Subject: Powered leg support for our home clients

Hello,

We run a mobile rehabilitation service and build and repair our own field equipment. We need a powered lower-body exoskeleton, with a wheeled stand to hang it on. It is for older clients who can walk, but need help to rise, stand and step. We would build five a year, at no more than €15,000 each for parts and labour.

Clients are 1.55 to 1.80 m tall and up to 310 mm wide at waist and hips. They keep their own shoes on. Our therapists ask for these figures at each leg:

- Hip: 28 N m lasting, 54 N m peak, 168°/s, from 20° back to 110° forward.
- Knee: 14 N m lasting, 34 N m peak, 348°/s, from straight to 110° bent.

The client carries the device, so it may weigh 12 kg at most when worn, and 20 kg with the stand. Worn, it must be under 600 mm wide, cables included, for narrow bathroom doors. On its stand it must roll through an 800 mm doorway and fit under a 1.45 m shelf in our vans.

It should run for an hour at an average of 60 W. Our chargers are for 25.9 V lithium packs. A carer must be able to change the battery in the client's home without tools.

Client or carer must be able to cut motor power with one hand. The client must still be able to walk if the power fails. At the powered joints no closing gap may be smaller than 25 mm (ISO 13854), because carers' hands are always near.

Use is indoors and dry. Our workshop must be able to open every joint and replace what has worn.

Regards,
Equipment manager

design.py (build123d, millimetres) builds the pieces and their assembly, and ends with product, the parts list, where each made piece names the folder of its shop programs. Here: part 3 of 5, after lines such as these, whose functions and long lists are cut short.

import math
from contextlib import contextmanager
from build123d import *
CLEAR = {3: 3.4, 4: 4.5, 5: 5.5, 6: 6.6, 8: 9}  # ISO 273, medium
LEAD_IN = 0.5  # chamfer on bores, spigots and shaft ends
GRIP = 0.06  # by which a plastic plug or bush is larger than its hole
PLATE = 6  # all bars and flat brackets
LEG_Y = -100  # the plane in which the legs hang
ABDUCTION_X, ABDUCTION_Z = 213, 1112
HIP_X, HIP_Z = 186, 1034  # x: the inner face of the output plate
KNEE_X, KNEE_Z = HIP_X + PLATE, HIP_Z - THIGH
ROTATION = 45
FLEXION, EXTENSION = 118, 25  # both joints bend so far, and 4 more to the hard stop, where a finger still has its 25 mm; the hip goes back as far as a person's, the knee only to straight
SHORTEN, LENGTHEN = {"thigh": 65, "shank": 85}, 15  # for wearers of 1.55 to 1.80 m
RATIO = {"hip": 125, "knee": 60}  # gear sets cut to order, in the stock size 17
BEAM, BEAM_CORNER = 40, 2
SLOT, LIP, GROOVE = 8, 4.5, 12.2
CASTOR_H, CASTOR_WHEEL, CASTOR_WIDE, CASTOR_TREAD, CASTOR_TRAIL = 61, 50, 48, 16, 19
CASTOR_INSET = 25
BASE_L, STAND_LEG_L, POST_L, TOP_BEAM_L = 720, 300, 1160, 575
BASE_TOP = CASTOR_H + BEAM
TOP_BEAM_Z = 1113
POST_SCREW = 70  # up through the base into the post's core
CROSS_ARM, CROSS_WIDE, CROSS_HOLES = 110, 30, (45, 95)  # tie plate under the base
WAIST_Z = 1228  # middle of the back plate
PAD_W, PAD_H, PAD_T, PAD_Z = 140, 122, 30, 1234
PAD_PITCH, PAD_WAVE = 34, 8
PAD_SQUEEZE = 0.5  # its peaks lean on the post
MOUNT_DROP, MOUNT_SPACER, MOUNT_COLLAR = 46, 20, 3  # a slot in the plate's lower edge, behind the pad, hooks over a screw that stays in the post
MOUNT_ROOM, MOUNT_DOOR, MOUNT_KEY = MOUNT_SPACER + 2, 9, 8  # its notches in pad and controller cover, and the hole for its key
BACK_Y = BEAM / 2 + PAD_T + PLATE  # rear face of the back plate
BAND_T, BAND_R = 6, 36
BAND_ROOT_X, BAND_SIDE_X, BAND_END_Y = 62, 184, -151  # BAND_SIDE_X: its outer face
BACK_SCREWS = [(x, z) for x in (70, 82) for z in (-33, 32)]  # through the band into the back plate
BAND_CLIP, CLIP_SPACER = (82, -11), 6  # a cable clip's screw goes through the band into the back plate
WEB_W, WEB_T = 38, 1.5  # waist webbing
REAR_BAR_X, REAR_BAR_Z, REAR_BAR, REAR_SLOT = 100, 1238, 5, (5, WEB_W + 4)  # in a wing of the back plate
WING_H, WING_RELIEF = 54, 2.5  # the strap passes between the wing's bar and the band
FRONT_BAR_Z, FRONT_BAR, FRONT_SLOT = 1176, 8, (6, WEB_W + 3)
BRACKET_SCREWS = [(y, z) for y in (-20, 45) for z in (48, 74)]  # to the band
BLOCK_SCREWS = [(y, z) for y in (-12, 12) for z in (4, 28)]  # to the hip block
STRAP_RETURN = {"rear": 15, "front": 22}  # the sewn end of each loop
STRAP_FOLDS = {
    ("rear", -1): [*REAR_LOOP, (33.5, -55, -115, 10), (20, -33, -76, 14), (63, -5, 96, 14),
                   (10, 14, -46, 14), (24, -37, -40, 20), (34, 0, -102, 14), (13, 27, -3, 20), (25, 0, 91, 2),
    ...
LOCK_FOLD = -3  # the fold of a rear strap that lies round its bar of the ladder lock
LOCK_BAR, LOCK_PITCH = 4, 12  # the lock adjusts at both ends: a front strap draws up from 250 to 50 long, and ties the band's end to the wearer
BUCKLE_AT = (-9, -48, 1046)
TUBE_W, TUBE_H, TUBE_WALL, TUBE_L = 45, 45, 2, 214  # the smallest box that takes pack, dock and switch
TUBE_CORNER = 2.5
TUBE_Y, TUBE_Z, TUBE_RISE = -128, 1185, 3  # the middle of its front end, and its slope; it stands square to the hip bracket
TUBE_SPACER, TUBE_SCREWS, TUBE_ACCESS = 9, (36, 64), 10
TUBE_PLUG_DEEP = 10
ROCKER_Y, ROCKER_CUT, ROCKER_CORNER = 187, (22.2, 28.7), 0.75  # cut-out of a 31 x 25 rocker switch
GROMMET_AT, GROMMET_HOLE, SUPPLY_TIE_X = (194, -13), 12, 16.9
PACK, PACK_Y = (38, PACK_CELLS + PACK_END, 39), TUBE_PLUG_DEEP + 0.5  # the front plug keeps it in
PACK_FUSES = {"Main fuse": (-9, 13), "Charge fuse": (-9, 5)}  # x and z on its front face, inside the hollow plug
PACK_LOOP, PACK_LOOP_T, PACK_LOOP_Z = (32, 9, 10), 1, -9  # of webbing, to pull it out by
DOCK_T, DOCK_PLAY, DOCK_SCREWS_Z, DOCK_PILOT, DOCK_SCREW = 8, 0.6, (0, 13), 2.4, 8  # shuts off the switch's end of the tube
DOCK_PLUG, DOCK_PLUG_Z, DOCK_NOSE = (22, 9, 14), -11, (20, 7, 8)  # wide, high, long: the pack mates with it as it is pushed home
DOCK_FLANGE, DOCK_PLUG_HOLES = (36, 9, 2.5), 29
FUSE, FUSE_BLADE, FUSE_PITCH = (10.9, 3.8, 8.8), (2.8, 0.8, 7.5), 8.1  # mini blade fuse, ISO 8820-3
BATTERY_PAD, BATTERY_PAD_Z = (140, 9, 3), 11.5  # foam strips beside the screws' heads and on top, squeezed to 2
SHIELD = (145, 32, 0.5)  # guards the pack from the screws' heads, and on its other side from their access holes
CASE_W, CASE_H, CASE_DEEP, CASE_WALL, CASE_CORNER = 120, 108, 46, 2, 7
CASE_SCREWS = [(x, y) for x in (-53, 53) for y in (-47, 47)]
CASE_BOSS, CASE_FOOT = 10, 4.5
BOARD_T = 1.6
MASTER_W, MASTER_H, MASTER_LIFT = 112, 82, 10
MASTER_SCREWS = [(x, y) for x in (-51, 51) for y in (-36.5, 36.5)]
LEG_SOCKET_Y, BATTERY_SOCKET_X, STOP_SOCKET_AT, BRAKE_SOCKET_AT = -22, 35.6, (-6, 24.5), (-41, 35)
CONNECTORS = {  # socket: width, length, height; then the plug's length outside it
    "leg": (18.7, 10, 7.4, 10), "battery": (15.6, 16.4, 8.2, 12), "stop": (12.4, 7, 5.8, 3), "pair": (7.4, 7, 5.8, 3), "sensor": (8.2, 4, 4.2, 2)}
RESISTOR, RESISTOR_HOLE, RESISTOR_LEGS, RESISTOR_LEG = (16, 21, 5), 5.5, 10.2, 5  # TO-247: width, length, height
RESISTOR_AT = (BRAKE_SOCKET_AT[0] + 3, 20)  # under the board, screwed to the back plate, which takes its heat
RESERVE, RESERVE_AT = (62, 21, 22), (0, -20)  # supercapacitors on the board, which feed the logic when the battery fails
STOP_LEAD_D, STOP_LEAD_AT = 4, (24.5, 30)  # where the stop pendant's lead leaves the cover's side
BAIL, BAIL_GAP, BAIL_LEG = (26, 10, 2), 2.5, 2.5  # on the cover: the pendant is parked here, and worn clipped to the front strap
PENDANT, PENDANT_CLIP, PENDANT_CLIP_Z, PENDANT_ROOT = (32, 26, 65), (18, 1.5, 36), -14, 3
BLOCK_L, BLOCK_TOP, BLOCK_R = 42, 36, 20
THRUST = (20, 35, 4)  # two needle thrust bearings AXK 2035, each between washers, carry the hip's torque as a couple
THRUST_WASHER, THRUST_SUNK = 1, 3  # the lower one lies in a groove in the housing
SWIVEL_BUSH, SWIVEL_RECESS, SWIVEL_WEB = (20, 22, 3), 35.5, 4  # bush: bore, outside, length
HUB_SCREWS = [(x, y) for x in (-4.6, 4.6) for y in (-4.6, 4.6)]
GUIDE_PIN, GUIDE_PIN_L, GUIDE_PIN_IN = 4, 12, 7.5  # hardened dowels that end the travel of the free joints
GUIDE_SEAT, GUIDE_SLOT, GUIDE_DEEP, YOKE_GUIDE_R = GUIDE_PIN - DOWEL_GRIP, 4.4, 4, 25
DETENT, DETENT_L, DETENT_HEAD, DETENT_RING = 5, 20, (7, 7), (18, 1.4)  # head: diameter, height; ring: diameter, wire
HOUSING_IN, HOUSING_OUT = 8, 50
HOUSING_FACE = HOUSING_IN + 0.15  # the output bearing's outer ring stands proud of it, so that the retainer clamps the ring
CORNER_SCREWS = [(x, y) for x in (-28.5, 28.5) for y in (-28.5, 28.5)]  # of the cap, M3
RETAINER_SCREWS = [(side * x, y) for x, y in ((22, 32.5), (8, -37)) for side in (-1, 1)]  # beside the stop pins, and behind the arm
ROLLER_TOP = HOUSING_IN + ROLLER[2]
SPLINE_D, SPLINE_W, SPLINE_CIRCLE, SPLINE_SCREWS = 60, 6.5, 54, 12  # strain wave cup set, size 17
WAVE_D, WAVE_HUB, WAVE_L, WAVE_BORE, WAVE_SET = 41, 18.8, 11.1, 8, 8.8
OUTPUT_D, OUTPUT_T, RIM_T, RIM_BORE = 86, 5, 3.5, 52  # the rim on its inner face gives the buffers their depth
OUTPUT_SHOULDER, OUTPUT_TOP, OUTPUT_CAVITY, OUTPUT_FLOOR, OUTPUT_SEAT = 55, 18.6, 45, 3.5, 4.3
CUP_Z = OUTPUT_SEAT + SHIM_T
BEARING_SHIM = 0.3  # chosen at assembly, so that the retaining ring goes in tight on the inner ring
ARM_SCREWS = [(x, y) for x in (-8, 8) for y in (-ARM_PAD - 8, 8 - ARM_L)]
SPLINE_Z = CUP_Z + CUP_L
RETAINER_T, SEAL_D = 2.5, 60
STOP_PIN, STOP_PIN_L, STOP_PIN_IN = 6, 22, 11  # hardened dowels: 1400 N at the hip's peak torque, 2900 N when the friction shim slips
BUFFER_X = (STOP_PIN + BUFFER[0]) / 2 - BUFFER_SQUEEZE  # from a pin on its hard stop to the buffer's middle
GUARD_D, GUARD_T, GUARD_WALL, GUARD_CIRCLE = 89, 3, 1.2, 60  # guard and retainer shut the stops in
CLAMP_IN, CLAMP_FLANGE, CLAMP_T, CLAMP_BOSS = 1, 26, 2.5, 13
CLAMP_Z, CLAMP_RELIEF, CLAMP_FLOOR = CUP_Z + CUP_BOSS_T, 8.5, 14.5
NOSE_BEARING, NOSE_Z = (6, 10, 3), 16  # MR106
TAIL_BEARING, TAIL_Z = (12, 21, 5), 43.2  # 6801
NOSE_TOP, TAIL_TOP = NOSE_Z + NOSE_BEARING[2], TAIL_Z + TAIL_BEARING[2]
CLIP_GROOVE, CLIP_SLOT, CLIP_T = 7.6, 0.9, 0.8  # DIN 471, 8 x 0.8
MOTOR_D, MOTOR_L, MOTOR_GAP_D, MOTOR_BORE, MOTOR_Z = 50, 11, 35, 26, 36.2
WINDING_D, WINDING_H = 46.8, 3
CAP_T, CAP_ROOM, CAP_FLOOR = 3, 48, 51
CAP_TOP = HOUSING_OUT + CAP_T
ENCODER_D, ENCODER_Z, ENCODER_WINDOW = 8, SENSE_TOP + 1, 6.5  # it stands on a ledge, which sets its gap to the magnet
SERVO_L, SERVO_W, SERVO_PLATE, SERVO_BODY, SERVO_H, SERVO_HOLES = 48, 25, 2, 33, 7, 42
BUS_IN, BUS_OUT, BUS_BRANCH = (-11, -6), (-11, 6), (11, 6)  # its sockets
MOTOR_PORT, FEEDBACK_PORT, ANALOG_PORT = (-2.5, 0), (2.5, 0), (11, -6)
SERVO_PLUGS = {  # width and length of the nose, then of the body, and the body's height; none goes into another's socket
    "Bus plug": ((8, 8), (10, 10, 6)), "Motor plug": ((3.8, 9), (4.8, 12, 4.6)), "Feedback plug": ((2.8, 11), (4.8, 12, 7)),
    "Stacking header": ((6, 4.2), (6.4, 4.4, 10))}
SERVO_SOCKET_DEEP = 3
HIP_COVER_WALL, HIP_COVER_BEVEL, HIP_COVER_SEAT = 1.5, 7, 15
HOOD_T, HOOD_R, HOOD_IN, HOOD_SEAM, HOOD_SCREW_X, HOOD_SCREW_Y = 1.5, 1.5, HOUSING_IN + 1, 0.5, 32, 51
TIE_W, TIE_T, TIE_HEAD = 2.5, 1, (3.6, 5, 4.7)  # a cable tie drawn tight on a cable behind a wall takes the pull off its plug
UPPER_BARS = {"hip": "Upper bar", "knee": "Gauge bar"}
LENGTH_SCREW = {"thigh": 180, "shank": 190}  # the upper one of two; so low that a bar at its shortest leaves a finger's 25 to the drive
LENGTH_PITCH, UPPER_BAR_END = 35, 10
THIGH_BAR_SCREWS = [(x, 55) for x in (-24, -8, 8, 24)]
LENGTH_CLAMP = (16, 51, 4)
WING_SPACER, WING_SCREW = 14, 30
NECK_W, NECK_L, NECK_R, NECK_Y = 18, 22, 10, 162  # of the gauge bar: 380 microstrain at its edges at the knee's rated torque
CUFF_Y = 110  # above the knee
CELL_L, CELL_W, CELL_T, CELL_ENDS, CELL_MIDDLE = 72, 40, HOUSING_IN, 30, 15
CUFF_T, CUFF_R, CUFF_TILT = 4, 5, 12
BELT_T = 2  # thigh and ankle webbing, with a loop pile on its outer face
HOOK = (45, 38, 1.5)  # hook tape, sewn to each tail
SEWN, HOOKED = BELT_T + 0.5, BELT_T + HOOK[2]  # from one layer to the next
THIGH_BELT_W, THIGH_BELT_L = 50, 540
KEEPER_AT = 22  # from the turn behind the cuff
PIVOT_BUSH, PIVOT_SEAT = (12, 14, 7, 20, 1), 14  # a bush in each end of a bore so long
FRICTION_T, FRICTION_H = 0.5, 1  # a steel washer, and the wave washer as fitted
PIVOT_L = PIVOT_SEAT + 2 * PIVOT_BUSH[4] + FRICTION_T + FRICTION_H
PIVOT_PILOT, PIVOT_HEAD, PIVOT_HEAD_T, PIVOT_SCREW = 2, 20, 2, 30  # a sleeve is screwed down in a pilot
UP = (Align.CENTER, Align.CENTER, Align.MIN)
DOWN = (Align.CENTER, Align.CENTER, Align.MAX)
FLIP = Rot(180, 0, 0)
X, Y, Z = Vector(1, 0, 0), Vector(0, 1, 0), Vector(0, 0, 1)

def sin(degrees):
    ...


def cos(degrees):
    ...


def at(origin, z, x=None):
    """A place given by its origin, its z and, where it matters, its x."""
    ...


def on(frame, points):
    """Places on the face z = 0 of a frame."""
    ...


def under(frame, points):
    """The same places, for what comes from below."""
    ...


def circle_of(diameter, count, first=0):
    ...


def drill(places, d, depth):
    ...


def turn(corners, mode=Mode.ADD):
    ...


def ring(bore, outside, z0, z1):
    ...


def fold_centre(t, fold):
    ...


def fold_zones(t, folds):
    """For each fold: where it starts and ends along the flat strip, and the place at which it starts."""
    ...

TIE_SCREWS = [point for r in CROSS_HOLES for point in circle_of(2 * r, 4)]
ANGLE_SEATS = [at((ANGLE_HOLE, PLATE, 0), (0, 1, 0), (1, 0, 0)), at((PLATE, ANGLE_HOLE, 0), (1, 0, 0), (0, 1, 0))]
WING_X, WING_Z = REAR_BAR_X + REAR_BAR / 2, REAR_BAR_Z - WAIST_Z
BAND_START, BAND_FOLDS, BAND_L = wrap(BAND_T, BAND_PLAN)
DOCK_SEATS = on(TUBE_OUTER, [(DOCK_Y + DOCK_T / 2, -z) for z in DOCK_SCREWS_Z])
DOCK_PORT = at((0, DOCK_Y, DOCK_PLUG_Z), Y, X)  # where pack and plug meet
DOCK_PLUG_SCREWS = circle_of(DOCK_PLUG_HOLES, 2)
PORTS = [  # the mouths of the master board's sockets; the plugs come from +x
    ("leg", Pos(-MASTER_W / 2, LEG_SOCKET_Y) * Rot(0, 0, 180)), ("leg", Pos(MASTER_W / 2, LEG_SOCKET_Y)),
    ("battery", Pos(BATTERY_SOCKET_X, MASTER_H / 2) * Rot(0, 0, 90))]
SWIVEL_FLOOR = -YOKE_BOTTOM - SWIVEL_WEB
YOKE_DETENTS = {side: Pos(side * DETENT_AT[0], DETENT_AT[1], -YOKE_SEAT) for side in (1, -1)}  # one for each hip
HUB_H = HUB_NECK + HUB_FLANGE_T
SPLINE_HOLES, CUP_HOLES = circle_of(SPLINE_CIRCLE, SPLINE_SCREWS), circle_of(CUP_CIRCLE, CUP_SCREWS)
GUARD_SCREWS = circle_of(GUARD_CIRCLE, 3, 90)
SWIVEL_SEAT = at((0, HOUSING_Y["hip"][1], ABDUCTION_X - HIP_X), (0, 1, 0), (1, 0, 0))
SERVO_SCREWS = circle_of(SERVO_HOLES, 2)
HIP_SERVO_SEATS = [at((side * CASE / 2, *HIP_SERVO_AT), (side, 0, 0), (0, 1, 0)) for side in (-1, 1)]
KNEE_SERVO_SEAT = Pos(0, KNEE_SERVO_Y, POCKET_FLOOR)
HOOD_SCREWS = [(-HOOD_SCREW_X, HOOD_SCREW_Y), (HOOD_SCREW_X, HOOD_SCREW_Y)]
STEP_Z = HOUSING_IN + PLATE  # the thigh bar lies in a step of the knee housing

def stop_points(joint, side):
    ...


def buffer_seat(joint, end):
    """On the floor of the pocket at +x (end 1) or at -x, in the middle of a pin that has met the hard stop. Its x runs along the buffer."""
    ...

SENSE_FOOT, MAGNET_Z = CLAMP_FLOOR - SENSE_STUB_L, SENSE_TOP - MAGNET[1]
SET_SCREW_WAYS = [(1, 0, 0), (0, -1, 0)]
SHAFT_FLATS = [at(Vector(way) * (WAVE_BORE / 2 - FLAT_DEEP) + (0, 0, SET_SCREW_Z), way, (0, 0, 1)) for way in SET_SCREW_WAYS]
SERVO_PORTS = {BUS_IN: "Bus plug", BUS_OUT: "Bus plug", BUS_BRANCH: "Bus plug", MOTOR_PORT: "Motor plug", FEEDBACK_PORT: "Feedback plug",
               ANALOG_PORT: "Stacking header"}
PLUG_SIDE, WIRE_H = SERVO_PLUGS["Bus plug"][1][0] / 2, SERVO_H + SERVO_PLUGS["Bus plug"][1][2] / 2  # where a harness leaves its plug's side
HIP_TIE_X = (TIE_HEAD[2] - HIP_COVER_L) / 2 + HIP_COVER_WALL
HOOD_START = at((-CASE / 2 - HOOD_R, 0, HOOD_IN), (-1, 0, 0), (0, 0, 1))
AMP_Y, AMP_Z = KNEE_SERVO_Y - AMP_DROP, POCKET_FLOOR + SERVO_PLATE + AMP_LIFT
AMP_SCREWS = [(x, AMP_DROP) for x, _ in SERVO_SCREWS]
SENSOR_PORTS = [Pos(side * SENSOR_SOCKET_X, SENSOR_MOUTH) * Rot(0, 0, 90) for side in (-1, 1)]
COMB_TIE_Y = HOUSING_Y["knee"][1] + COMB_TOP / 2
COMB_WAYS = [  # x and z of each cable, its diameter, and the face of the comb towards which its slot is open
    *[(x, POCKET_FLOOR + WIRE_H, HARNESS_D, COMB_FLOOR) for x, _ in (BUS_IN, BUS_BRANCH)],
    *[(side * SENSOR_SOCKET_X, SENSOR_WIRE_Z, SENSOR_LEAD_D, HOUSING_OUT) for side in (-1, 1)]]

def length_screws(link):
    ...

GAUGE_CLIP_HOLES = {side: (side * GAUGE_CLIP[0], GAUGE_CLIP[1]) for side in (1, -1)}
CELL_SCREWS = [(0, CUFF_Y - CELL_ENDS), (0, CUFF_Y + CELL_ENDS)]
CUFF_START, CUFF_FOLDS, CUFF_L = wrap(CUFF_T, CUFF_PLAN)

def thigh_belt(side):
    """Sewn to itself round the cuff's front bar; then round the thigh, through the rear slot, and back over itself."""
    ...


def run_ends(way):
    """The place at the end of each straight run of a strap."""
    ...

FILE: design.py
def make_wave_generator():
    face, balls = SPLINE_W - 0.3, WAVE_D - 5.6
    with BuildPart() as generator:
        turn([(WAVE_BORE, 0), (WAVE_D, 0), (WAVE_D, face), (balls + 2.4, face), (balls + 2.4, face / 2), (balls - 2.4, face / 2),
              (balls - 2.4, face), (WAVE_HUB, face), (WAVE_HUB, WAVE_L), (WAVE_BORE, WAVE_L)])
        with Locations(*on(Pos(0, 0, face / 2), circle_of(balls, 23))):
            Cylinder(1.5, 2)  # the balls of its thin bearing
        drill([at(Vector(way) * WAVE_HUB / 2 + (0, 0, WAVE_SET), way) for way in SET_SCREW_WAYS], 3, WAVE_HUB / 2)
    return generator.part


def make_stator():
    with BuildPart() as stack:
        ring(MOTOR_GAP_D, MOTOR_D, 0, MOTOR_L)
        with PolarLocations(MOTOR_GAP_D / 2, 18):
            Box(2.4, 1.2, MOTOR_L, align=UP, mode=Mode.SUBTRACT)  # slot mouths
    return stack.part


def make_windings():
    inside = MOTOR_GAP_D + 2.6
    with BuildPart() as windings:
        for foot, head in ((0, -WINDING_H), (MOTOR_L, MOTOR_L + WINDING_H)):
            turn([(inside, foot), (WINDING_D, foot), (WINDING_D, head, 0.9), (inside, head, 0.9)])
            with Locations((0, 0, head)):
                with PolarLocations((inside + WINDING_D) / 4, 18, 10):
                    Box(7, 0.8, 1.5 * WINDING_H, mode=Mode.SUBTRACT)  # between the coils
    return windings.part


def make_magnet_rotor():
    with BuildPart() as rotor:
        ring(MOTOR_BORE, MOTOR_GAP_D - 1.2, 0, MOTOR_L)
        with PolarLocations(MOTOR_GAP_D / 2 - 0.6, 20):
            Box(4, 0.5, MOTOR_L, align=UP, mode=Mode.SUBTRACT)  # between the magnets
    return rotor.part


def make_servo_drive():
    with BuildPart() as drive:
        with BuildSketch():
            RectangleRounded(SERVO_L, SERVO_W, 3)
        extrude(amount=SERVO_PLATE)
        Box(SERVO_BODY, SERVO_W, SERVO_H, align=UP)
        drill(on(Pos(0, 0, SERVO_PLATE), SERVO_SCREWS), 3.2, SERVO_PLATE)
        with BuildSketch(Plane.XY.offset(SERVO_H)):
            for port, name in SERVO_PORTS.items():
                with Locations(port):
                    add(servo_nose(name))
        extrude(amount=-SERVO_SOCKET_DEEP, mode=Mode.SUBTRACT)
    return drive.part


def servo_nose(name, oversize=0):
    wide, long = SERVO_PLUGS[name][0]
    with BuildSketch() as nose:
        Rectangle(wide + oversize, long + oversize)
        chamfer(nose.vertices().group_by(Axis.X)[-1], 0.8)  # the key
    return nose.sketch


def make_servo_plug(name):
    with BuildPart() as plug:
        Box(*SERVO_PLUGS[name][1], align=UP)
        extrude(servo_nose(name, GRIP), -SERVO_SOCKET_DEEP)
    return plug.part


def plug_nose(kind, oversize=0):
    wide, _, high, _ = CONNECTORS[kind]
    with BuildSketch(Plane.YZ) as nose:
        with Locations((0, high / 2)):
            Rectangle(wide - 1.6 + oversize, high - 1.6 + oversize)
        chamfer(nose.vertices().group_by(Axis.Y)[-1], 0.8)  # the key
    return nose.sketch


def make_socket(kind):
    wide, long, high, _ = CONNECTORS[kind]
    with BuildPart() as socket:
        Box(long, wide, high, align=(Align.MAX, Align.CENTER, Align.MIN))
        extrude(plug_nose(kind), 1 - long, mode=Mode.SUBTRACT)
    return socket.part


def make_plug(kind):
    wide, long, high, grip = CONNECTORS[kind]
    with BuildPart() as plug:
        with Locations((0, 0, high / 2)):
            Box(grip, wide - 0.6, high - 0.6, align=(Align.MIN, Align.CENTER, Align.CENTER))
        extrude(plug_nose(kind, GRIP), 1 - long)
    return plug.part


def make_inline_plug(wide, high, long):
    """Its lead comes in at the origin, and its mouth faces +z."""
    with BuildPart() as plug:
        Box(wide, high, long, align=UP)
        chamfer(plug.edges().group_by(Axis.Z)[0], high / 5)
        with Locations((0, 0, long)):
            Box(wide - 1.6, high - 1.6, long / 2, align=DOWN, mode=Mode.SUBTRACT)
    return plug.part


def make_cuff_cell():
    with BuildPart() as cell:
        with BuildSketch():
            RectangleRounded(CELL_W, CELL_L, 3)
        extrude(amount=CELL_T)
        with Locations((0, 0, CELL_T)):  # its ends bear on the bar, its middle on the cuff
            Box(CELL_W, 2 * CELL_ENDS - 10, 0.5, align=DOWN, mode=Mode.SUBTRACT)
        with Locations((0, -CELL_L / 2), (0, CELL_L / 2)):
            Box(CELL_W, CELL_L - 2 * CELL_MIDDLE - 10, 0.5, align=UP, mode=Mode.SUBTRACT)
        drill(on(Pos(0, 0, CELL_T), [(0, y) for y in CELL_HOLES]), 5, CELL_T)
    return cell.part


CELL_HOLES = (-CELL_ENDS, -CELL_MIDDLE, CELL_MIDDLE, CELL_ENDS)


def make_slot_nut():
    flank = [(3.9, 1.2), (3.9, 0), (6.75, 0), (6.75, -4), (4.35, -6.4)]
    with BuildPart() as nut:
        with BuildSketch(Plane.YZ.offset(-8)):
            Polygon(*flank, *[(-y, z) for y, z in reversed(flank)], align=None)
        extrude(amount=22)
        with Locations((11.5, 0, 1.75 + LIP - GROOVE)):
            Sphere(1.75)  # the sprung ball, which presses on the groove's floor
        Hole(4)
    return nut.part


CASTOR_STEM, CASTOR_PIN = 10, 25
CASTOR_AXLE = Location((CASTOR_TRAIL, 0, CASTOR_WHEEL / 2 - CASTOR_H), (90, 0, 0))


def make_castor_stem():
    with BuildPart() as stem:
        turn([(0, CASTOR_STEM), (8, CASTOR_STEM, 1), (8, -CASTOR_PIN), (0, -CASTOR_PIN)])
        with BuildSketch():
            RegularPolygon(6.5, 6, major_radius=False)
        extrude(amount=-3)
    return stem.part


def make_castor_hood():
    gap = CASTOR_WIDE - 2 * CASTOR_TREAD - 0.6
    with BuildPart() as hood:
        with BuildSketch(Plane(CASTOR_AXLE)):
            Circle(CASTOR_WHEEL / 2 + 3)
            Rectangle(3 * CASTOR_WHEEL, 3 * CASTOR_WHEEL, rotation=35, align=(Align.CENTER, Align.MAX), mode=Mode.SUBTRACT)
        extrude(amount=CASTOR_WIDE / 2 - 0.5, both=True)
        with Locations((0, 0, -3)):
            Cylinder(gap / 2 + 1.5, CASTOR_WHEEL / 2, align=DOWN)
        with Locations(CASTOR_AXLE):
            Cylinder(0.3 * CASTOR_WHEEL, gap)
            with Locations((0, 0, -(gap + CASTOR_WIDE) / 2), (0, 0, (gap + CASTOR_WIDE) / 2)):
                Cylinder(CASTOR_WHEEL / 2 + 1, CASTOR_WIDE, mode=Mode.SUBTRACT)  # room for the wheels
            Cylinder(3, CASTOR_WIDE - 8)
        with BuildSketch(Plane(CASTOR_AXLE)):  # the brake's pedal, on the web between the wheels
            with Locations((10, 20)):
                Rectangle(22, 3, align=Align.MIN)
        extrude(amount=7, both=True)
        drill([Location()], 8, CASTOR_PIN)
    return hood.part


def make_castor_wheel():
    inner, outer = CASTOR_WIDE / 2 - CASTOR_TREAD, CASTOR_WIDE / 2
    with BuildPart() as wheel:
        turn([(0, outer), (12, outer), (12, outer - 1.5), (36, outer - 1.5), (36, outer), (CASTOR_WHEEL, outer, 2), (CASTOR_WHEEL, inner, 2),
              (6, inner), (6, outer - 4), (0, outer - 4)])
    return wheel.part


def make_back_pad():
    def peak(x, y):
        return x, y, PAD_T + PAD_SQUEEZE - PAD_WAVE * (1 - cos(360 * x / PAD_PITCH) * cos(360 * y / PAD_PITCH))

    steps = [PAD_PITCH * n / 4 for n in range(-9, 10)]
    with BuildPart() as pad:
        extrude(Face.make_surface_from_array_of_points([[peak(x, y) for x in steps] for y in steps]), amount=2 * PAD_T, dir=(0, 0, -1))
        Box(PAD_W, PAD_H, 2 * PAD_T, align=UP, mode=Mode.INTERSECT)
        with BuildSketch():  # behind the post, for the stand's spacer
            SlotCenterPoint((0, -PAD_H / 2), (0, WAIST_Z - MOUNT_DROP - PAD_Z), MOUNT_ROOM)
        extrude(amount=2 * PAD_T, mode=Mode.SUBTRACT)
    return pad.part


def make_buckle_socket():
    with BuildPart() as socket:
        with BuildSketch():
            RectangleRounded(41, 43.5, 4, align=(Align.MAX, Align.CENTER))
            with Locations((-18, -27), (-18, 27)):
                Ellipse(9.5, 11.5, mode=Mode.SUBTRACT)  # bays where fingers reach the prongs
            with Locations((-35, 0)):
                Rectangle(4, WEB_W + 1, mode=Mode.SUBTRACT)
        extrude(amount=4.25, both=True)
        with BuildSketch(Plane.XZ):
            Polygon((0, -4.25), (0, 4.25), (-21, 4.25), (-41, 1.9), (-41, -1.9), (-21, -4.25), align=None)
        extrude(amount=22, both=True, mode=Mode.INTERSECT)
        with BuildSketch():
            Rectangle(30.5, 36.5, align=(Align.MAX, Align.CENTER))
            with Locations((-17.5, 0)):
                Rectangle(20, 44)
        extrude(amount=2.75, both=True, mode=Mode.SUBTRACT)
    return socket.part


def make_buckle_plug():
    with BuildPart() as plug:
        with BuildSketch(Plane.XZ):
            Polygon((0, -4.25), (0, 4.25), (4.5, 4.25), (22, 1.7), (22, -1.7), (4.5, -4.25), align=None)
        extrude(amount=21.75, both=True)
        with Locations((8, 0), (16, 0)):
            Box(4, WEB_W + 1, 9, mode=Mode.SUBTRACT)
        with BuildSketch():  # two prongs, each with a shoulder behind the socket's mouth, and the guide between them
            Polygon((0, 14), (0, 18), (-7.5, 18), (-7.5, 21.5), (-18, 20.5), (-29, 10.5), (-29, 7.5), (-18, 14), align=None)
            mirror(about=Plane.XZ)
            Rectangle(24, 5, align=(Align.MAX, Align.CENTER))
        extrude(amount=2.55, both=True)
    return plug.part

def make_ladder_lock():
    """Each of its two straps turns round a middle bar, and is nipped under the end bar next to it."""
    with BuildPart() as lock:
        with BuildSketch(Plane.XZ):
            with Locations((LOCK_PITCH / 2, 0)):
                SlotCenterToCenter(3 * LOCK_PITCH, 7)
        extrude(amount=WEB_W / 2 + 4, both=True)
        Box(6 * LOCK_PITCH, WEB_W + 1.5, 8, mode=Mode.SUBTRACT)
        with Locations(*[Location((x, 0, 0), (90, 0, 0)) for x in (0, LOCK_PITCH)]):
            Cylinder(LOCK_BAR / 2, WEB_W + 2)
        with Locations(*[Location((x, 0, 0), (90, 0, 0)) for x in (1 - LOCK_PITCH, 2 * LOCK_PITCH - 1)]):
            Cylinder(LOCK_BAR / 2 - 0.5, WEB_W + 2)
    return lock.part


def make_strap_keeper():
    with BuildPart() as keeper:
        with BuildSketch():
            RectangleRounded(BELT_T + HOOKED + 6, THIGH_BELT_W + 6, 2.5)
            Rectangle(BELT_T + HOOKED, THIGH_BELT_W + 0.5, mode=Mode.SUBTRACT)
        extrude(amount=7, both=True)
    return keeper.part


def make_cable_clip(d):
    """A P-clip: its screw stands on the origin, its cable runs along y."""
    with BuildPart() as clip:
        with BuildSketch(Plane.XZ):
            with Locations((-clip_reach(d), d / 2 + CLIP_BAND)):
                Circle(d / 2 + CLIP_BAND)
            Polygon((-clip_reach(d), 0), (5, 0), (5, 2 * CLIP_BAND), (-clip_reach(d), 2 * CLIP_BAND), align=None)
            with Locations((-clip_reach(d), d / 2 + CLIP_BAND)):
                Circle(d / 2, mode=Mode.SUBTRACT)
        extrude(amount=5, both=True)
        Hole(2.2)
    return clip.part


def make_cable_tie(d):
    """Drawn tight round a cable that runs along z, with its head at +x and its tail cut off."""
    with BuildPart() as tie:
        ring(d, d + 2 * TIE_T, -TIE_W / 2, TIE_W / 2)
        with Locations((d / 2, 0)):
            Box(*TIE_HEAD, align=(Align.MIN, Align.CENTER, Align.CENTER))
        with Locations((d / 2 + TIE_T, 0)):  # the slot of its ratchet
            Box(TIE_HEAD[0], TIE_HEAD[1] - 2 * TIE_T, TIE_W + 0.6, align=(Align.MIN, Align.CENTER, Align.CENTER), mode=Mode.SUBTRACT)
        Hole(d / 2 + 0.05)
    return tie.part


CLIP_BAND = 1.2


def clip_reach(d):
    return 8 + d / 2


def make_tube_plug():
    wide, high = TUBE_W - 2 * TUBE_WALL, TUBE_H - 2 * TUBE_WALL
    with BuildPart() as plug:
        with BuildSketch():
            RectangleRounded(TUBE_W, TUBE_H, TUBE_CORNER)
        extrude(amount=2)
        with BuildSketch():
            RectangleRounded(wide - 2, high - 2, 1)
        extrude(amount=-TUBE_PLUG_DEEP)
        with BuildSketch(*[Plane.XY.offset(-z) for z in (3, 6, 9)]):  # ribs
            RectangleRounded(wide + GRIP, high + GRIP, 1)
        extrude(amount=1)
        with Locations((0, 0, -TUBE_PLUG_DEEP)):
            Box(wide - 5, high - 5, TUBE_PLUG_DEEP, align=UP, mode=Mode.SUBTRACT)
    return plug.part


def make_grommet():
    hole, bore, panel, rim, t = GROMMET_HOLE, 8, TUBE_WALL, 14.5, 1.5
    with BuildPart() as grommet:
        turn([(bore, t, t / 5), (rim, t, t / 2.5), (rim, 0), (hole, 0), (hole, -panel), (rim, -panel), (rim, -panel - t, t / 2.5),
              (bore, -panel - t, t / 5)])
    return grommet.part


PACK_PLACE = Pos((PACK[0] - TUBE_W) / 2 + TUBE_WALL + SHIELD[2], PACK_Y + PACK[1] / 2, (PACK[2] - TUBE_H) / 2 + TUBE_WALL)  # in the tube
FUSE_SEATS = {name: at((x, -PACK[1] / 2, z), -Y, X) for name, (x, z) in PACK_FUSES.items()}
FUSE_BLADES = circle_of(FUSE_PITCH, 2)


def dock_nose(oversize=0):
    with BuildSketch() as nose:
        Rectangle(DOCK_NOSE[0] + oversize, DOCK_NOSE[1] + oversize)
        chamfer(nose.vertices().group_by(Axis.Y)[-1], 2)  # the key
    return nose.sketch


def make_dock_plug():
    with BuildPart() as plug:
        extrude(dock_nose(GRIP), -DOCK_NOSE[2])
        chamfer(plug.edges().group_by(Axis.Z)[0], 1)
        Box(*DOCK_PLUG, align=UP)
        with Locations((0, 0, DOCK_T)):
            Box(*DOCK_FLANGE, align=UP)
        drill(on(Pos(0, 0, DOCK_T + DOCK_FLANGE[2]), DOCK_PLUG_SCREWS), CLEAR[3], DOCK_FLANGE[2])
    return plug.part


def make_battery_pack():
    wide, proud, high = PACK_LOOP
    ahead = (Align.CENTER, Align.MAX, Align.CENTER)
    with BuildPart() as pack:
        Box(*PACK)
        fillet(pack.edges().filter_by(Axis.Y), 3)
        extrude(PACK_PLACE.inverse() * DOCK_PORT * dock_nose(), -DOCK_NOSE[2] - 0.5, mode=Mode.SUBTRACT)
        with Locations(*[place for seat in FUSE_SEATS.values() for place in on(seat, FUSE_BLADES)]):
            Box(FUSE_BLADE[0] - GRIP, FUSE_BLADE[1] - GRIP, FUSE_BLADE[2], align=DOWN, mode=Mode.SUBTRACT)
        with Locations((0, -PACK[1] / 2, PACK_LOOP_Z)):
            Box(wide, proud, high, align=ahead)
            Box(wide - 2 * PACK_LOOP_T, proud - PACK_LOOP_T, high, align=ahead, mode=Mode.SUBTRACT)
    return pack.part


def make_fuse():
    with BuildPart() as fuse:
        Box(*FUSE, align=UP)
        with Locations(*FUSE_BLADES):
            Box(*FUSE_BLADE, align=DOWN)
    return fuse.part


def make_brake_resistor():
    wide, long, high = RESISTOR
    start = (Align.CENTER, Align.MIN, Align.MIN)
    with BuildPart() as resistor:
        with Locations((0, -RESISTOR_HOLE)):
            Box(wide, long, high, align=start)
        with Locations(*on(Pos(0, long - RESISTOR_HOLE, high / 2), circle_of(RESISTOR_LEGS, 2))):
            Box(1.5, RESISTOR_LEG, 0.8, align=start)
        Hole(1.8)
    return resistor.part


ROCKER_TABS, ROCKER_DEEP, ROCKER_TAB_L = (0, 10), 17, 9


def make_rocker_housing():
    with BuildPart() as housing:
        Box(31, 25, 2.2, align=UP)
        chamfer(housing.edges().group_by(Axis.Z)[-1], 0.5)
        Box(28.2, 21.7, ROCKER_DEEP, align=DOWN)
        with BuildSketch(Plane.XZ):  # snap wedges
            Polygon((14, -1.3), (14.9, -3.4), (14, -11), align=None)
            mirror(about=Plane.YZ)
        extrude(amount=5, both=True)
        Box(26, 20, 5, mode=Mode.SUBTRACT)
        with Locations(*[(x, 0, -ROCKER_DEEP) for x in ROCKER_TABS]):
            Box(0.8, 17, ROCKER_TAB_L, align=DOWN)  # the tabs of both poles, bridged
    return housing.part


def make_rocker():
    with BuildPart() as rocker:
        with BuildSketch(Plane.XZ):
            Polygon((-12.8, -2.5), (12.8, -2.5), (12.8, 6), (0, 2.6), (-12.8, 2.6), align=None)
        extrude(amount=9.8, both=True)
    return rocker.part


def make_pendant_body():
    """Its button is on top, its lead at the bottom, and its belt clip at +y."""
    wide, deep, long = PENDANT
    hanging = (Align.CENTER, Align.MIN, Align.MAX)
    with BuildPart() as body:
        Box(wide, deep, long, align=DOWN)
        fillet(body.edges().filter_by(Axis.Z), 6)
        turn([(13.4, 0), (20, 0), (20, 5, 1), (13.4, 5)])
        with Locations((0, deep / 2, PENDANT_CLIP_Z)):
            Box(PENDANT_CLIP[0], BAIL[2], PENDANT_ROOT, align=hanging)
            with Locations((0, BAIL[2] - GRIP / 2)):
                Box(*PENDANT_CLIP, align=hanging)
    return body.part


def make_pendant_head():
    with BuildPart() as head:
        turn([(0, 4), (13.4, 4), (13.4, 9), (30, 9), (30, 19), (0, 19)])
        fillet(head.edges().group_by(Axis.Z)[-1].filter_by(GeomType.CIRCLE), 7)
    return head.part


# ================================================================ assembly: where each copy sits, what it moves with, how it goes in
PLACES, BODIES, JOINS, STEPS, CABLES = {}, {"frame": []}, [], [[]], []
JOINTS, STOPS, BENDS, COUPLES, DRIVES, TOOLS, LOADS = [], [], [], [], [], [], []
SIDES = {1: "left", -1: "right"}


def numbers(vector):
    return [round(value, 3) + 0 for value in vector]


def out_of(place):
    return place.z_axis.direction


def sided(side, place):
    """A place on the left, or its mirror image on the right, where its y is turned round."""
    plane = Plane(place)
    return at(*[(side * v.X, v.Y, v.Z) for v in (plane.origin, plane.z_dir, plane.x_dir)])


def fit(name, body, places):
    names = []
    for place in places if isinstance(places, list) else [places]:
        PLACES.setdefault(name, []).append(place)
        names.append(f"{name}-{len(PLACES[name])}")
    BODIES.setdefault(body, []).extend(names)
    return names


def step(names, way, travel=30, **words):
    STEPS[-1].append({"put": names, "from": numbers(way), "travel": travel, **words} if STEPS[-1] else {"put": names})


def put(name, body, places, way=None, travel=30, join=None, **words):
    """Puts copies in, along their own z if no way is given. Returns the first one's name."""
    names = fit(name, body, places)
    step(names, out_of(PLACES[name][-1]) if way is None else way, travel, **words)
    JOINS.extend([copy, *join] for copy in names if join)
    return names[0]


def thread_in(name, body, place, *joins):
    copy = fit(name, body, place)[0]
    STEPS[-1].append({"put": [copy], "in_place": "threaded"})
    JOINS.extend([copy, *join] for join in joins)
    return copy


def tie_on(name, body, place):
    STEPS[-1].append({"put": fit(name, body, place), "in_place": "tied"})


@contextmanager
def built_aside(name, way, travel):
    STEPS.append([])
    yield
    steps = STEPS.pop()
    STEPS[-1].append({"group": name, "steps": steps})
    step(["@" + name], way, travel)


def joint(name, kind, bodies, place, axis, span=None, stops=None, **words):
    JOINTS.append({"name": name, "type": kind, "on": bodies[0], "moves": bodies[1], "at": numbers(place.position), "axis": numbers(axis),
                   **({"range": list(span)} if span else {}), **words})
    STOPS.extend({"joint": name, "at": end, "between": list(pair)} for end, pair in zip(span or (), stops or ()))


def way_points(body, frame, *points):
    """Points of a cable's way, each (x, y, z, direction) in a frame."""
    return [[body, numbers((frame * Pos(x, y, z)).position), numbers((frame * Pos(Vector(way).normalized())).position - frame.position)]
            for x, y, z, way in points]


def cable(d, finish, *stretches):
    CABLES.append({"d": d, "finish": finish, "through": [point for stretch in stretches for point in stretch]})


def copies(name, part):
    return [place * part for place in PLACES[name]]


# ---------------------------------------------------------------- stand
def profile_with_nuts(name, title, place, length, nuts):
    """nuts: the points on its faces where a screw goes in, each with the face's normal."""
    along = out_of(place)
    with built_aside(title, nuts[0][1] * -1 if name == "Stand leg" else Z, 80):
        put(name, "frame", place)
        put("Slot nut", "frame", [at(Vector(point) - normal * LIP, normal, along) for point, normal in nuts], along, length)


def build_stand():
    middle, bottom = CASTOR_H + BEAM / 2, CASTOR_H - PLATE
    reach_x, reach_y = BASE_L / 2 - CASTOR_INSET, BEAM / 2 + STAND_LEG_L - CASTOR_INSET
    angles = [at((0, BEAM / 2, BASE_TOP), X, Y), at((0, BEAM / 2, TOP_BEAM_Z - BEAM / 2), -X, Y)]
    seats = [[angle * seat for seat in ANGLE_SEATS] for angle in angles]

    def under_bracket(seat):
        return (seat * Pos(0, 0, -PLATE)).position, out_of(seat)

    profile_with_nuts("Base beam", "base beam", at((0, 0, middle), X, Y), BASE_L,
                      [((side * x, 0, CASTOR_H), -Z) for side in SIDES for x in (*CROSS_HOLES, reach_x)])
    for side, title in ((-1, "front leg"), (1, "rear leg")):
        profile_with_nuts("Stand leg", title, at((0, side * BEAM / 2, middle), Y * side, X), STAND_LEG_L,
                          [((0, side * y, CASTOR_H), -Z) for y in (*CROSS_HOLES, reach_y)] + [under_bracket(seats[0][0])] * (side == 1))
    put("Tie plate", "frame", Pos(0, 0, bottom), -Z)
    put("Profile screw", "frame", under(Pos(0, 0, bottom), TIE_SCREWS))
    profile_with_nuts("Post", "post", Pos(0, 0, BASE_TOP), POST_L, [under_bracket(seats[0][1]), under_bracket(seats[1][1]),
                      ((0, BEAM / 2, TOP_BEAM_Z), Y), ((0, BEAM / 2, WAIST_Z - MOUNT_DROP), Y)])
    put("Post screw", "frame", Pos(0, 0, bottom) * FLIP, travel=POST_SCREW + 10)
    profile_with_nuts("Top beam", "top beam", at((0, BEAM, TOP_BEAM_Z), X, -Z), TOP_BEAM_L, [under_bracket(seats[1][0])])
    put("Beam screw", "frame", at((0, 1.5 * BEAM, TOP_BEAM_Z), Y), travel=60)
    for angle, pair in zip(angles, seats):
        put("Angle bracket", "frame", angle, Y, 50)
        for seat in pair:
            put("Profile screw", "frame", seat, travel=20)
    for x, y, trail in ((0, -reach_y, 75), (0, reach_y, 180), (-reach_x, 0, -90), (reach_x, 0, -90)):
        castor = Pos(x, y, CASTOR_H) * Rot(0, 0, trail)
        step(fit("Castor stem", "frame", castor) + fit("Castor hood", "frame", castor)
             + fit("Castor wheel", "frame", [castor * CASTOR_AXLE, castor * CASTOR_AXLE * FLIP]), -Z)


# ---------------------------------------------------------------- waist
BACK = at((0, BACK_Y, WAIST_Z), Y, -X)  # seen from behind
MASTER = BACK * Pos(0, 0, MASTER_LIFT + BOARD_T)  # the board's upper face
UPRIGHT_PORTS = {kind: Pos(*point, CONNECTORS[kind][1]) * Rot(0, -90, 0) * Pos(0, 0, -CONNECTORS[kind][2] / 2)
                 for kind, point in (("stop", STOP_SOCKET_AT), ("pair", BRAKE_SOCKET_AT))}
PARKED = BACK * at((0, BAIL[1] / 2 + PENDANT_ROOT - PENDANT_CLIP_Z, CASE_DEEP + BAIL_GAP + BAIL[2] + PENDANT[1] / 2), Y, X)
STOP_TIE_X = (TIE_HEAD[2] - CASE_W) / 2 + CASE_WALL
TUBE = Pos(-BAND_SIDE_X - PLATE - TUBE_SPACER - TUBE_W / 2, TUBE_Y, TUBE_Z) * Rot(TUBE_RISE, 0, 0)
IN_TUBE = TUBE * PACK_PLACE
SOCKETS = {"leg": "Leg", "battery": "Battery", "stop": "Stop", "pair": "Two-way", "sensor": "Sensor"}


def plug_in(kind, body, port, socket):
    put(f"{SOCKETS[kind]} plug", body, port, port.x_axis.direction, CONNECTORS[kind][1] + 1, (socket, "press"))


def build_controller():
    ports = [(kind, MASTER * port) for kind, port in (*PORTS, *UPRIGHT_PORTS.items())]
    put("Brake resistor", "frame", BACK * Pos(RESISTOR_AT))
    put("Resistor screw", "frame", BACK * Pos(*RESISTOR_AT, RESISTOR[2]))
    put("Master spacer", "frame", on(BACK, MASTER_SCREWS))
    with built_aside("master board", Y, 30):
        board = put("Master board", "frame", BACK * Pos(0, 0, MASTER_LIFT))
        sockets = [put(f"{SOCKETS[kind]} socket", "frame", port, Y, join=(board, "solder")) for kind, port in ports]
        put("Logic reserve", "frame", MASTER * Pos(*RESERVE_AT), join=(board, "solder"))
    put("Master screw", "frame", on(MASTER, MASTER_SCREWS))
    for (kind, port), socket in zip(ports, sockets):
        plug_in(kind, "frame", port, socket)
    tie_on("Pendant tie", "frame", BACK * at((STOP_TIE_X, *STOP_LEAD_AT), X, Z))
    cover = put("Controller cover", "frame", BACK, travel=CASE_DEEP + 10)
    put("Cover screw", "frame", on(BACK * Pos(0, 0, CASE_FOOT), CASE_SCREWS), travel=CASE_DEEP + 10)
    pendant = fit("Stop pendant body", "frame", PARKED) + fit("Stop button head", "frame", PARKED)
    step(pendant, Z, PENDANT_CLIP[2] + 5)
    JOINS.append([pendant[0], cover, "clamp"])


def build_battery_box():
    seats = [TUBE * at((TUBE_W / 2, y, 0), -X) for y in TUBE_SCREWS]
    along, up = TUBE.y_axis.direction, out_of(TUBE)
    put("Battery spacer", "frame", [seat * Pos(0, 0, -TUBE_SPACER) for seat in seats])
    tube = put("Battery tube", "frame", TUBE, -X)
    put("Battery screw, thread lock", "frame", [seat * Pos(0, 0, TUBE_WALL) for seat in seats], travel=TUBE_W + 20)
    with built_aside("battery dock", along, 60):
        put("Battery dock", "frame", TUBE)
        plug = put("Dock plug", "frame", TUBE * DOCK_PORT)
        put("Dock screw", "frame", on(TUBE * DOCK_PORT * Pos(0, 0, DOCK_T + DOCK_FLANGE[2]), DOCK_PLUG_SCREWS))
    put("Dock screw", "frame", [TUBE * seat for seat in DOCK_SEATS])
    put("Grommet", "frame", TUBE * at((TUBE_W / 2, *GROMMET_AT), X), travel=6, join=(tube, "snap"))
    rocker = TUBE * Pos(0, ROCKER_Y, TUBE_H / 2) * Rot(0, 0, 90)  # its leads are drawn up through the window, and go on before it is snapped in
    switch = fit("Main switch housing", "frame", rocker) + fit("Main switch rocker", "frame", rocker)
    step(switch, up)
    JOINS.append([switch[0], tube, "snap"])
    with built_aside("battery", -along, TUBE_L):  # to change it or a fuse, only the front plug comes off; the pack is pulled out by its loop
        pack = put("Battery pack", "frame", IN_TUBE)
        for side in (-1, 1):
            face = IN_TUBE * at((side * PACK[0] / 2, 0, 0), X * side, Y)
            shield = put("Battery shield", "frame", face, join=(pack, "glue"))
        put("Battery pad", "frame", on(face * Pos(0, 0, SHIELD[2]), [(0, -BATTERY_PAD_Z), (0, BATTERY_PAD_Z)]), join=(shield, "glue"))
        put("Battery pad", "frame", IN_TUBE * at((0, 0, PACK[2] / 2), Z, Y), join=(pack, "glue"))
        for name, seat in FUSE_SEATS.items():
            put(name, "frame", IN_TUBE * seat, travel=10, join=(pack, "press"))
    JOINS.append([plug, pack, "press"])
    tie_on("Harness tie", "frame", TUBE * at((SUPPLY_TIE_X, *GROMMET_AT), X, Z))
    for y, way in ((0, -Y), (TUBE_L, Y)):
        put("Tube plug", "frame", TUBE * at((0, y, 0), way, X), join=(tube, "press"))


def hip_pivot(side):
    return sided(side, Pos(ABDUCTION_X, LEG_Y, ABDUCTION_Z))


def band_clip(side):
    return BACK * Pos(-side * BAND_CLIP[0], BAND_CLIP[1], BAND_T + CLIP_SPACER) * Rot(0, 0, 90)


def build_waist():
    bands, blocks = {}, {}
    plate = put("Back plate", "frame", BACK * Pos(0, 0, -PLATE))
    for side, hand in SIDES.items():
        bands[side] = put(f"{hand.title()} waist band", "frame", sided(side, Pos(0, 0, WAIST_Z) * BAND_START), X * side + Y * 0.2, 60)
        put("Band screw, thread lock", "frame", on(BACK * Pos(0, 0, BAND_T), [(-side * x, z) for x, z in BACK_SCREWS]))
        inner = at((side * BAND_SIDE_X, LEG_Y, ABDUCTION_Z), -X * side, Y)

        def seats(points, lift):
            return [at(inner.position + Vector(-side * lift, y, z), -X * side) for y, z in points]

        with built_aside(f"{hand} hip bracket", X * side, 30):
            put("Hip bracket", "frame", at((side * (BAND_SIDE_X + PLATE / 2) - PLATE / 2, LEG_Y, ABDUCTION_Z), X, Y))
            blocks[side] = put("Hip block", "frame", hip_pivot(side), X * side)
            put("Block screw, thread lock", "frame", seats(BLOCK_SCREWS, 0))
            for end in (-1, 1):
                put("Hip bush", "frame", at(hip_pivot(side).position + Y * (end * BLOCK_L / 2), Y * end), join=(blocks[side], "press"))
        put("Band screw, thread lock", "frame", seats(BRACKET_SCREWS, BAND_T))
    build_controller()
    for side in SIDES:
        put("Clip spacer", "frame", band_clip(side) * Pos(0, 0, -CLIP_SPACER))
        clip_on("Harness clip", "frame", band_clip(side), "Band clip screw")
    build_battery_box()
    put("Back pad", "frame", at((0, BACK_Y - PLATE, PAD_Z), -Y, X), join=(plate, "glue"))
    return plate, bands, blocks


def thread_waist_straps(plate, bands):
    # A "tie" of a waist strap is a loop through a slot, sewn to itself, or a turn round the bar of buckle or ladder lock
    straps = []
    for side, hand in SIDES.items():
        rear = sided(side, at((WING_X + 0.5 + WEB_T, BACK_Y - WING_RELIEF + 0.5 - WEB_T - STRAP_RETURN["rear"], REAR_BAR_Z), -X, Y))
        front = sided(side, at((BAND_SIDE_X + WEB_T, BAND_END_Y + FRONT_BAR - STRAP_RETURN["front"], FRONT_BAR_Z), -X, Y))
        straps.append(thread_in(f"{hand.title()} rear strap", "frame", rear, (plate, "tie")))
        fold, (_, _, entry) = STRAP_FOLDS["rear", side][LOCK_FOLD], fold_zones(WEB_T, STRAP_FOLDS["rear", side])[LOCK_FOLD]
        apex = Vector(sin(abs(fold[2]) / 2), 0, -math.copysign(cos(fold[2] / 2), fold[2]))
        lock = put("Ladder lock", "frame", rear * entry * at(fold_centre(WEB_T, fold), apex.cross(Y), apex),
                   join=(straps[-1], "tie"), along=straps[-1])
        thread_in(f"{hand.title()} front strap", "frame", front, (bands[side], "tie"), (lock, "tie"))
    halves = fit("Buckle plug", "frame", Pos(BUCKLE_AT)) + fit("Buckle socket", "frame", Pos(BUCKLE_AT))
    step(halves, Z, along=straps[0])
    JOINS.extend([half, strap, "tie"] for half, strap in zip(halves, straps))


# ---------------------------------------------------------------- a driven joint
def drive_frame(side, x, z):
    return at((side * x, LEG_Y, z), X * side, Y * side)


def gauge_clip(side):
    """In the drive's frame, on the gauge bar's inner face. Its y is the way of the lead, across the bar."""
    return at((*GAUGE_CLIP_HOLES[side], HOUSING_IN), -Z, Y)


def gauge_on(side, body, frame, bar):
    put("Shank gauge", body, frame * Pos(0, -NECK_Y, HOUSING_IN) * FLIP, join=(bar, "glue"))
    clip_on("Lead clip", body, frame * gauge_clip(side))


def build_drive(kind, side, frame, case, output):
    """The cartridge, from its output plate outward, and the upper bar of the link that it drives."""
    name, title, out = f"{SIDES[side]} {kind}", kind.title(), out_of(frame)
    rotor = f"{name} rotor"
    cap = frame * Rot(0, 0, 90 if kind == "knee" else 90 + 90 * side)  # its leads leave upward at the knee, forward at the hip

    def z(height):
        return frame * Pos(0, 0, height)

    plate = put(f"{title} output plate", output, frame)
    with built_aside(f"{name} retainer", out, 25):
        retainer = put("Bearing retainer", case, z(HOUSING_IN - RETAINER_T))
        put("Lip seal", case, z(HOUSING_IN - RETAINER_T), join=(retainer, "press"))
    inner, outer = fit("Output bearing inner ring", output, z(HOUSING_IN)) + fit("Output bearing outer ring", case, z(HOUSING_IN))
    step([inner, outer], out)
    put("Bearing shim", output, z(ROLLER_TOP))
    put("Retaining ring", output, z(ROLLER_TOP + BEARING_SHIM), join=(plate, "snap"))
    housing = put(f"{title} housing", case, frame)
    # Both rings are a light push fit, made fast with retaining compound, as are the outer rings of the rotor's bearings
    JOINS.extend([[inner, plate, "press"], [outer, housing, "press"]])
    put("Corner screw, thread lock", case, under(z(HOUSING_IN - RETAINER_T), RETAINER_SCREWS))
    pins = [put("Stop pin", case, place, -out, join=(housing, "press"))
            for place in on(z(HOUSING_FACE + STOP_PIN_IN - STOP_PIN_L), stop_points(kind, side))]
    ends = [(1, pins[0]), (-1, pins[0])] if kind == "hip" else [(1, pins[1])]  # the hip's buffer that ends extension, then the one that ends flexion
    stops = [[put("Stop buffer", output, frame * buffer_seat(kind, end * side) * Pos(BUFFER_X, 0), travel=10, join=(plate, "glue")), pin]
             for end, pin in ends]
    BENDS.extend(stops)
    if kind == "knee":  # at straight a pin meets the plate itself; the pocket there stays empty, so that the plate serves either leg
        stops.insert(0, [plate, pins[0]])
    with built_aside(f"{name} flexspline", out, 55):  # cup and shim are threaded on the clamp's pilot, and go in with it
        clamp = put("Flexspline clamp", output, frame)
        pin = put("Sense pin", output, frame, travel=20, join=(clamp, "glue"))
        put("Sense magnet", output, z(MAGNET_Z), join=(pin, "glue"))
        nose = fit("Nose bearing inner ring", rotor, z(NOSE_Z)) + fit("Nose bearing outer ring", output, z(NOSE_Z))
        step(nose, out)
        flexspline = put(f"{title} flexspline", output, z(CUP_Z), -out, 40)
        put("Friction shim", output, z(OUTPUT_SEAT), -out, 10)
    put("Cup screw, thread lock", output, on(z(CLAMP_Z + CLAMP_T), CUP_HOLES), travel=55)
    put(f"{title} circular spline", case, z(SPLINE_Z))
    put("Spline screw, thread lock", case, on(z(SPLINE_Z + SPLINE_W), SPLINE_HOLES), travel=35)
    with built_aside(f"{name} rotor", out, 40):
        shaft = put("Rotor shaft", rotor, frame)
        magnets = put("Motor rotor", rotor, z(MOTOR_Z), -out, 35, (shaft, "glue"))
        generator = put(f"{title} wave generator", rotor, z(SPLINE_Z), -out)
        put("Circlip", rotor, z(SPLINE_Z - CLIP_T), -out, 15, (shaft, "snap"))
        for flat in SHAFT_FLATS:
            put("Set screw, thread lock", rotor, frame * flat * Pos(0, 0, 5), travel=20)
        tail = fit("Tail bearing inner ring", case, z(TAIL_Z)) + fit("Tail bearing outer ring", rotor, z(TAIL_Z))
        step(tail, out)
        put("Encoder target", rotor, z(TAIL_TOP), join=(shaft, "glue"))
    with built_aside(f"{name} cap", out, 25):
        lid = put("Motor cap", case, cap)
        put("Encoder reader", case, cap * Pos(0, 0, CAP_FLOOR) * FLIP, join=(lid, "glue"))
        stator = fit("Motor stator", case, cap * Pos(0, 0, MOTOR_Z)) + fit("Motor windings", case, cap * Pos(0, 0, MOTOR_Z))
        step(stator, -out)
        put("Absolute encoder", case, z(ENCODER_Z), join=(lid, "glue"))
        put("Rotor shim", case, z(TAIL_TOP), -out, join=(lid, "glue"))
    put("Corner screw, thread lock", case, on(z(CAP_TOP), CORNER_SCREWS))
    JOINS.extend([[nose[1], clamp, "press"], [tail[1], shaft, "press"], [stator[0], lid, "glue"]])
    bar = put(UPPER_BARS[kind], output, z(HOUSING_IN))
    put("Bar screw, thread lock", output, on(z(HOUSING_IN + PLATE), ARM_SCREWS))
    if kind == "knee":
        gauge_on(side, output, frame, bar)
    put("Stop guard", output, z(-RIM_T), -out)
    put("Guard screw, thread lock", output, under(z(-RIM_T - GUARD_T), GUARD_SCREWS))

    axis = -X if kind == "hip" else X  # flexion counts positive
    span = (-EXTENSION if kind == "hip" else 0, FLEXION)
    joint(name, "hinge", (case, output), frame, axis, span, stops)
    joint(rotor, "hinge", (case, rotor), frame, axis)
    COUPLES.append({"follows": rotor, "drive": name, "ratio": -RATIO[kind], "between": [generator, flexspline], "unit": True})
    DRIVES.append({"joint": name, "by": [stator[0], magnets], **RATINGS[kind], "brake": False})
    return housing


# 0.33 N m and 3500 rpm at the motor, 70 to 75 % through the gear; the peak is the gear's, held by the current limit
RATINGS = {"hip": {"rated": 28, "peak": 54, "speed": 168}, "knee": {"rated": 14, "peak": 34, "speed": 348}}


def servo_with_plugs(body, seat, ports):
    drive = put("Servo drive", body, seat)
    for port in (*ports, MOTOR_PORT, FEEDBACK_PORT):
        put(SERVO_PORTS[port], body, seat * Pos(*port, SERVO_H), join=(drive, "press"))
    return drive


def clamp_length(hand, link, frame, bar, wing=False):
    """Two screws draw the slotted lower bar onto the upper one, through a clamp plate."""
    bodies = f"{hand} upper {link}", f"{hand} {link}"
    outside = frame * Pos(0, 0, HOUSING_IN + 2 * PLATE)
    clamp = put("Length clamp", bodies[0], outside * Pos(0, -LENGTH_SCREW[link] - LENGTH_PITCH / 2))
    upper, lower = on(outside * Pos(0, 0, LENGTH_CLAMP[2]), length_screws(link))
    lower = put("Clamp screw", bodies[0], lower)
    if wing:
        put("Wing screw spacer", bodies[0], upper)
        upper *= Pos(0, 0, WING_SPACER) * Rot(0, 0, 70)
    upper = put("Wing screw" if wing else "Clamp screw", bodies[0], upper, travel=40)
    joint(f"{hand} {link} length", "slide", bodies, frame, -Z, (-SHORTEN[link], LENGTHEN), [(bar, lower), (bar, upper)], holds_by=[clamp, bar])


def bush_in(seat, body, eye):
    """A bush in each end of the bore that stands over a pivot's seat. Returns the far one."""
    for place in (Pos(0, 0, PIVOT_BUSH[4]) * FLIP, Pos(0, 0, PIVOT_BUSH[4] + PIVOT_SEAT)):
        far = put("Ankle bush", body, seat * place, join=(eye, "press"))
    return far


def friction_pivot(name, seat, body):
    """A sleeve through a bushed eye, with a wave washer and a steel washer under its head. Returns the steel washer."""
    with built_aside(f"{name} sleeve", out_of(seat), 30):
        put("Pivot sleeve", body, seat)
        put("Friction spring", body, seat * Pos(0, 0, PIVOT_L - FRICTION_H), -out_of(seat))
        washer = put("Friction washer", body, seat * Pos(0, 0, PIVOT_L - FRICTION_H - FRICTION_T), -out_of(seat))
    put("Pivot screw, thread lock", body, seat * Pos(0, 0, PIVOT_L + PIVOT_HEAD_T), travel=40)
    return washer


def guide_pin(seat, radius, body, holder):
    return put("Guide pin", body, seat * Pos(radius, 0, -GUIDE_PIN_IN), join=(holder, "press"))


def hook_on(body, run_end, strap):
    """Hook tape on the pile's face of a strap, up to this place on a straight run."""
    put("Hook tape", body, run_end * Pos(-HOOK[0] / 2, 0, -HOOK[2]), Z, 60, (strap, "sew"))


def clip_on(name, body, place, screw="Clip screw"):
    put(name, body, place)
    put(screw, body, place * Pos(0, 0, 2 * CLIP_BAND))


# ---------------------------------------------------------------- a leg
def hip_servo(side):
    return sided(side, drive_frame(1, HIP_X, HIP_Z) * HIP_SERVO_SEATS[0])

def build_hip(side):
    hand, frame = SIDES[side], drive_frame(side, HIP_X, HIP_Z)
    yoke_body, case = f"{hand} hip yoke", f"{hand} hip case"
    housing = build_drive("hip", side, frame, case, f"{hand} upper thigh")
    seat, swivel = hip_servo(side), frame * SWIVEL_SEAT
    ports = {1: (BUS_IN, BUS_OUT), -1: (BUS_OUT,)}[side]
    servo_with_plugs(case, seat, ports)
    for _, y in ports:
        tie_on("Harness tie", case, seat * at((HIP_TIE_X, y, WIRE_H), X, Z))
    put(f"{hand.title()} hip cover", case, seat)
    put("Hip cover screw", case, on(seat * Pos(0, 0, HIP_COVER_SEAT), SERVO_SCREWS))
    pin = guide_pin(swivel, -side * YOKE_GUIDE_R, case, housing)

    def thrust_bearing(foot, cage, washer):
        step(fit("Thrust bearing cage", yoke_body, foot * cage) + fit("Thrust bearing washer", case, foot * Pos(0, 0, washer)), Z, 60)

    thrust_bearing(swivel * Pos(0, 0, -THRUST_SUNK), Pos(0, 0, THRUST[2]) * FLIP, 0)
    with built_aside(yoke_body, Z, 20):
        yoke = put("Hip yoke", yoke_body, Pos(hip_pivot(side).position))
        put("Swivel bush", yoke_body, hip_pivot(side) * Pos(0, 0, -SWIVEL_FLOOR - LEAD_IN - SWIVEL_BUSH[2]), travel=60, join=(yoke, "press"))
    thrust_bearing(hip_pivot(side) * Pos(0, 0, -SWIVEL_FLOOR), Location(), THRUST[2] - THRUST_WASHER)
    put("Swivel hub", case, swivel, travel=65)
    for place in on(swivel * Pos(0, 0, HUB_H), HUB_SCREWS):
        put("Hub screw, thread lock", case, place, travel=70)
    lock, detent = f"{hand} hip lock", Pos(hip_pivot(side).position) * YOKE_DETENTS[side] * Rot(0, 0, 90 - 45 * side)
    detent_pin = put("Detent pin", lock, detent)
    joint(lock, "slide", (yoke_body, lock), detent, Z, (0, DETENT_L + DETENT_HEAD[1]), [(detent_pin, yoke)], comes_out=True)
    joint(f"{hand} hip rotation", "hinge", (yoke_body, case), swivel, Z * side, (-ROTATION, ROTATION), [(pin, yoke)] * 2,
          holds_by=[detent_pin, housing], after={lock: DETENT_L})
    return yoke


def build_thigh(side):
    hand, frame = SIDES[side], drive_frame(side, KNEE_X, KNEE_Z)
    body, out = f"{hand} thigh", X * side
    build_drive("knee", side, frame, body, f"{hand} upper shank")
    bar = put("Thigh bar", body, frame * Pos(0, 0, HOUSING_IN), -out)
    put("Bar screw, thread lock", body, under(frame * Pos(0, 0, HOUSING_IN), THIGH_BAR_SCREWS))
    put("Cuff load cell", body, frame * Pos(0, CUFF_Y), -out)
    put("Cell screw, thread lock", body, on(frame * Pos(0, 0, STEP_Z), CELL_SCREWS))
    seat, amplifier = frame * KNEE_SERVO_SEAT, frame * Pos(0, AMP_Y, AMP_Z)
    ports = {1: (BUS_IN,), -1: (BUS_IN, BUS_BRANCH)}[side]
    drive = servo_with_plugs(body, seat, ports)
    put("Amplifier spacer", body, on(seat * Pos(0, 0, SERVO_PLATE), SERVO_SCREWS))
    with built_aside(f"{hand} amplifier", out, 35):
        board = put("Amplifier board", body, amplifier)
        header = put("Stacking header", body, seat * Pos(*ANALOG_PORT, SERVO_H), -out, join=(board, "solder"))
        for port in SENSOR_PORTS:
            port = amplifier * Pos(0, 0, BOARD_T) * port
            plug_in("sensor", body, port, put("Sensor socket", body, port, join=(board, "solder")))
    JOINS.append([header, drive, "press"])
    put("Amplifier screw", body, on(amplifier * Pos(0, 0, BOARD_T), AMP_SCREWS), travel=40)
    harnesses, leads = COMB_WAYS[:len(ports)], COMB_WAYS[2:]
    for x, z, _, _ in harnesses:
        tie_on("Harness tie", body, frame * at((x, COMB_TIE_Y, z), Y, -Z))
    put("Cable comb", body, frame)
    for x, z, _, _ in leads:
        tie_on("Lead tie", body, frame * at((x, COMB_TIE_Y, z), Y, Z))
    put("Knee hood", body, frame * HOOD_START, out, 50)
    put("Hood screw", body, on(frame * Pos(0, 0, HOUSING_OUT + HOOD_T), HOOD_SCREWS))
    tilted = Pos(KNEE_X, LEG_Y, KNEE_Z + CUFF_Y) * Rot(CUFF_TILT, 0, 0)
    cuff = put(f"{hand.title()} thigh cuff", body, sided(side, tilted * CUFF_START), -out)
    put("Cuff screw, thread lock", body, on(frame * Pos(0, CUFF_Y, -CUFF_T) * FLIP, [(0, -CELL_MIDDLE), (0, CELL_MIDDLE)]))
    start, folds, _ = way = thigh_belt(side)  # its "tie" is the sewn loop at the front slot
    strap = thread_in(f"{hand.title()} thigh strap", body, sided(side, tilted * start), (cuff, "tie"))
    lap = tilted * run_ends(way)[-2]
    hook_on(body, sided(side, lap), strap)
    put("Strap keeper", body, sided(side, lap * at((KEEPER_AT - folds[-1][0], 0, -HOOK[2] / 2), X, Z)), join=(strap, "sew"), along=strap)
    if side == -1:
        clip_on("Harness clip", body, harness_clip())
    LOADS.append({"on": cuff, "newtons": 168, "way": [0, -1, 0]})  # the push of the rated torques of hip and knee together
    return bar
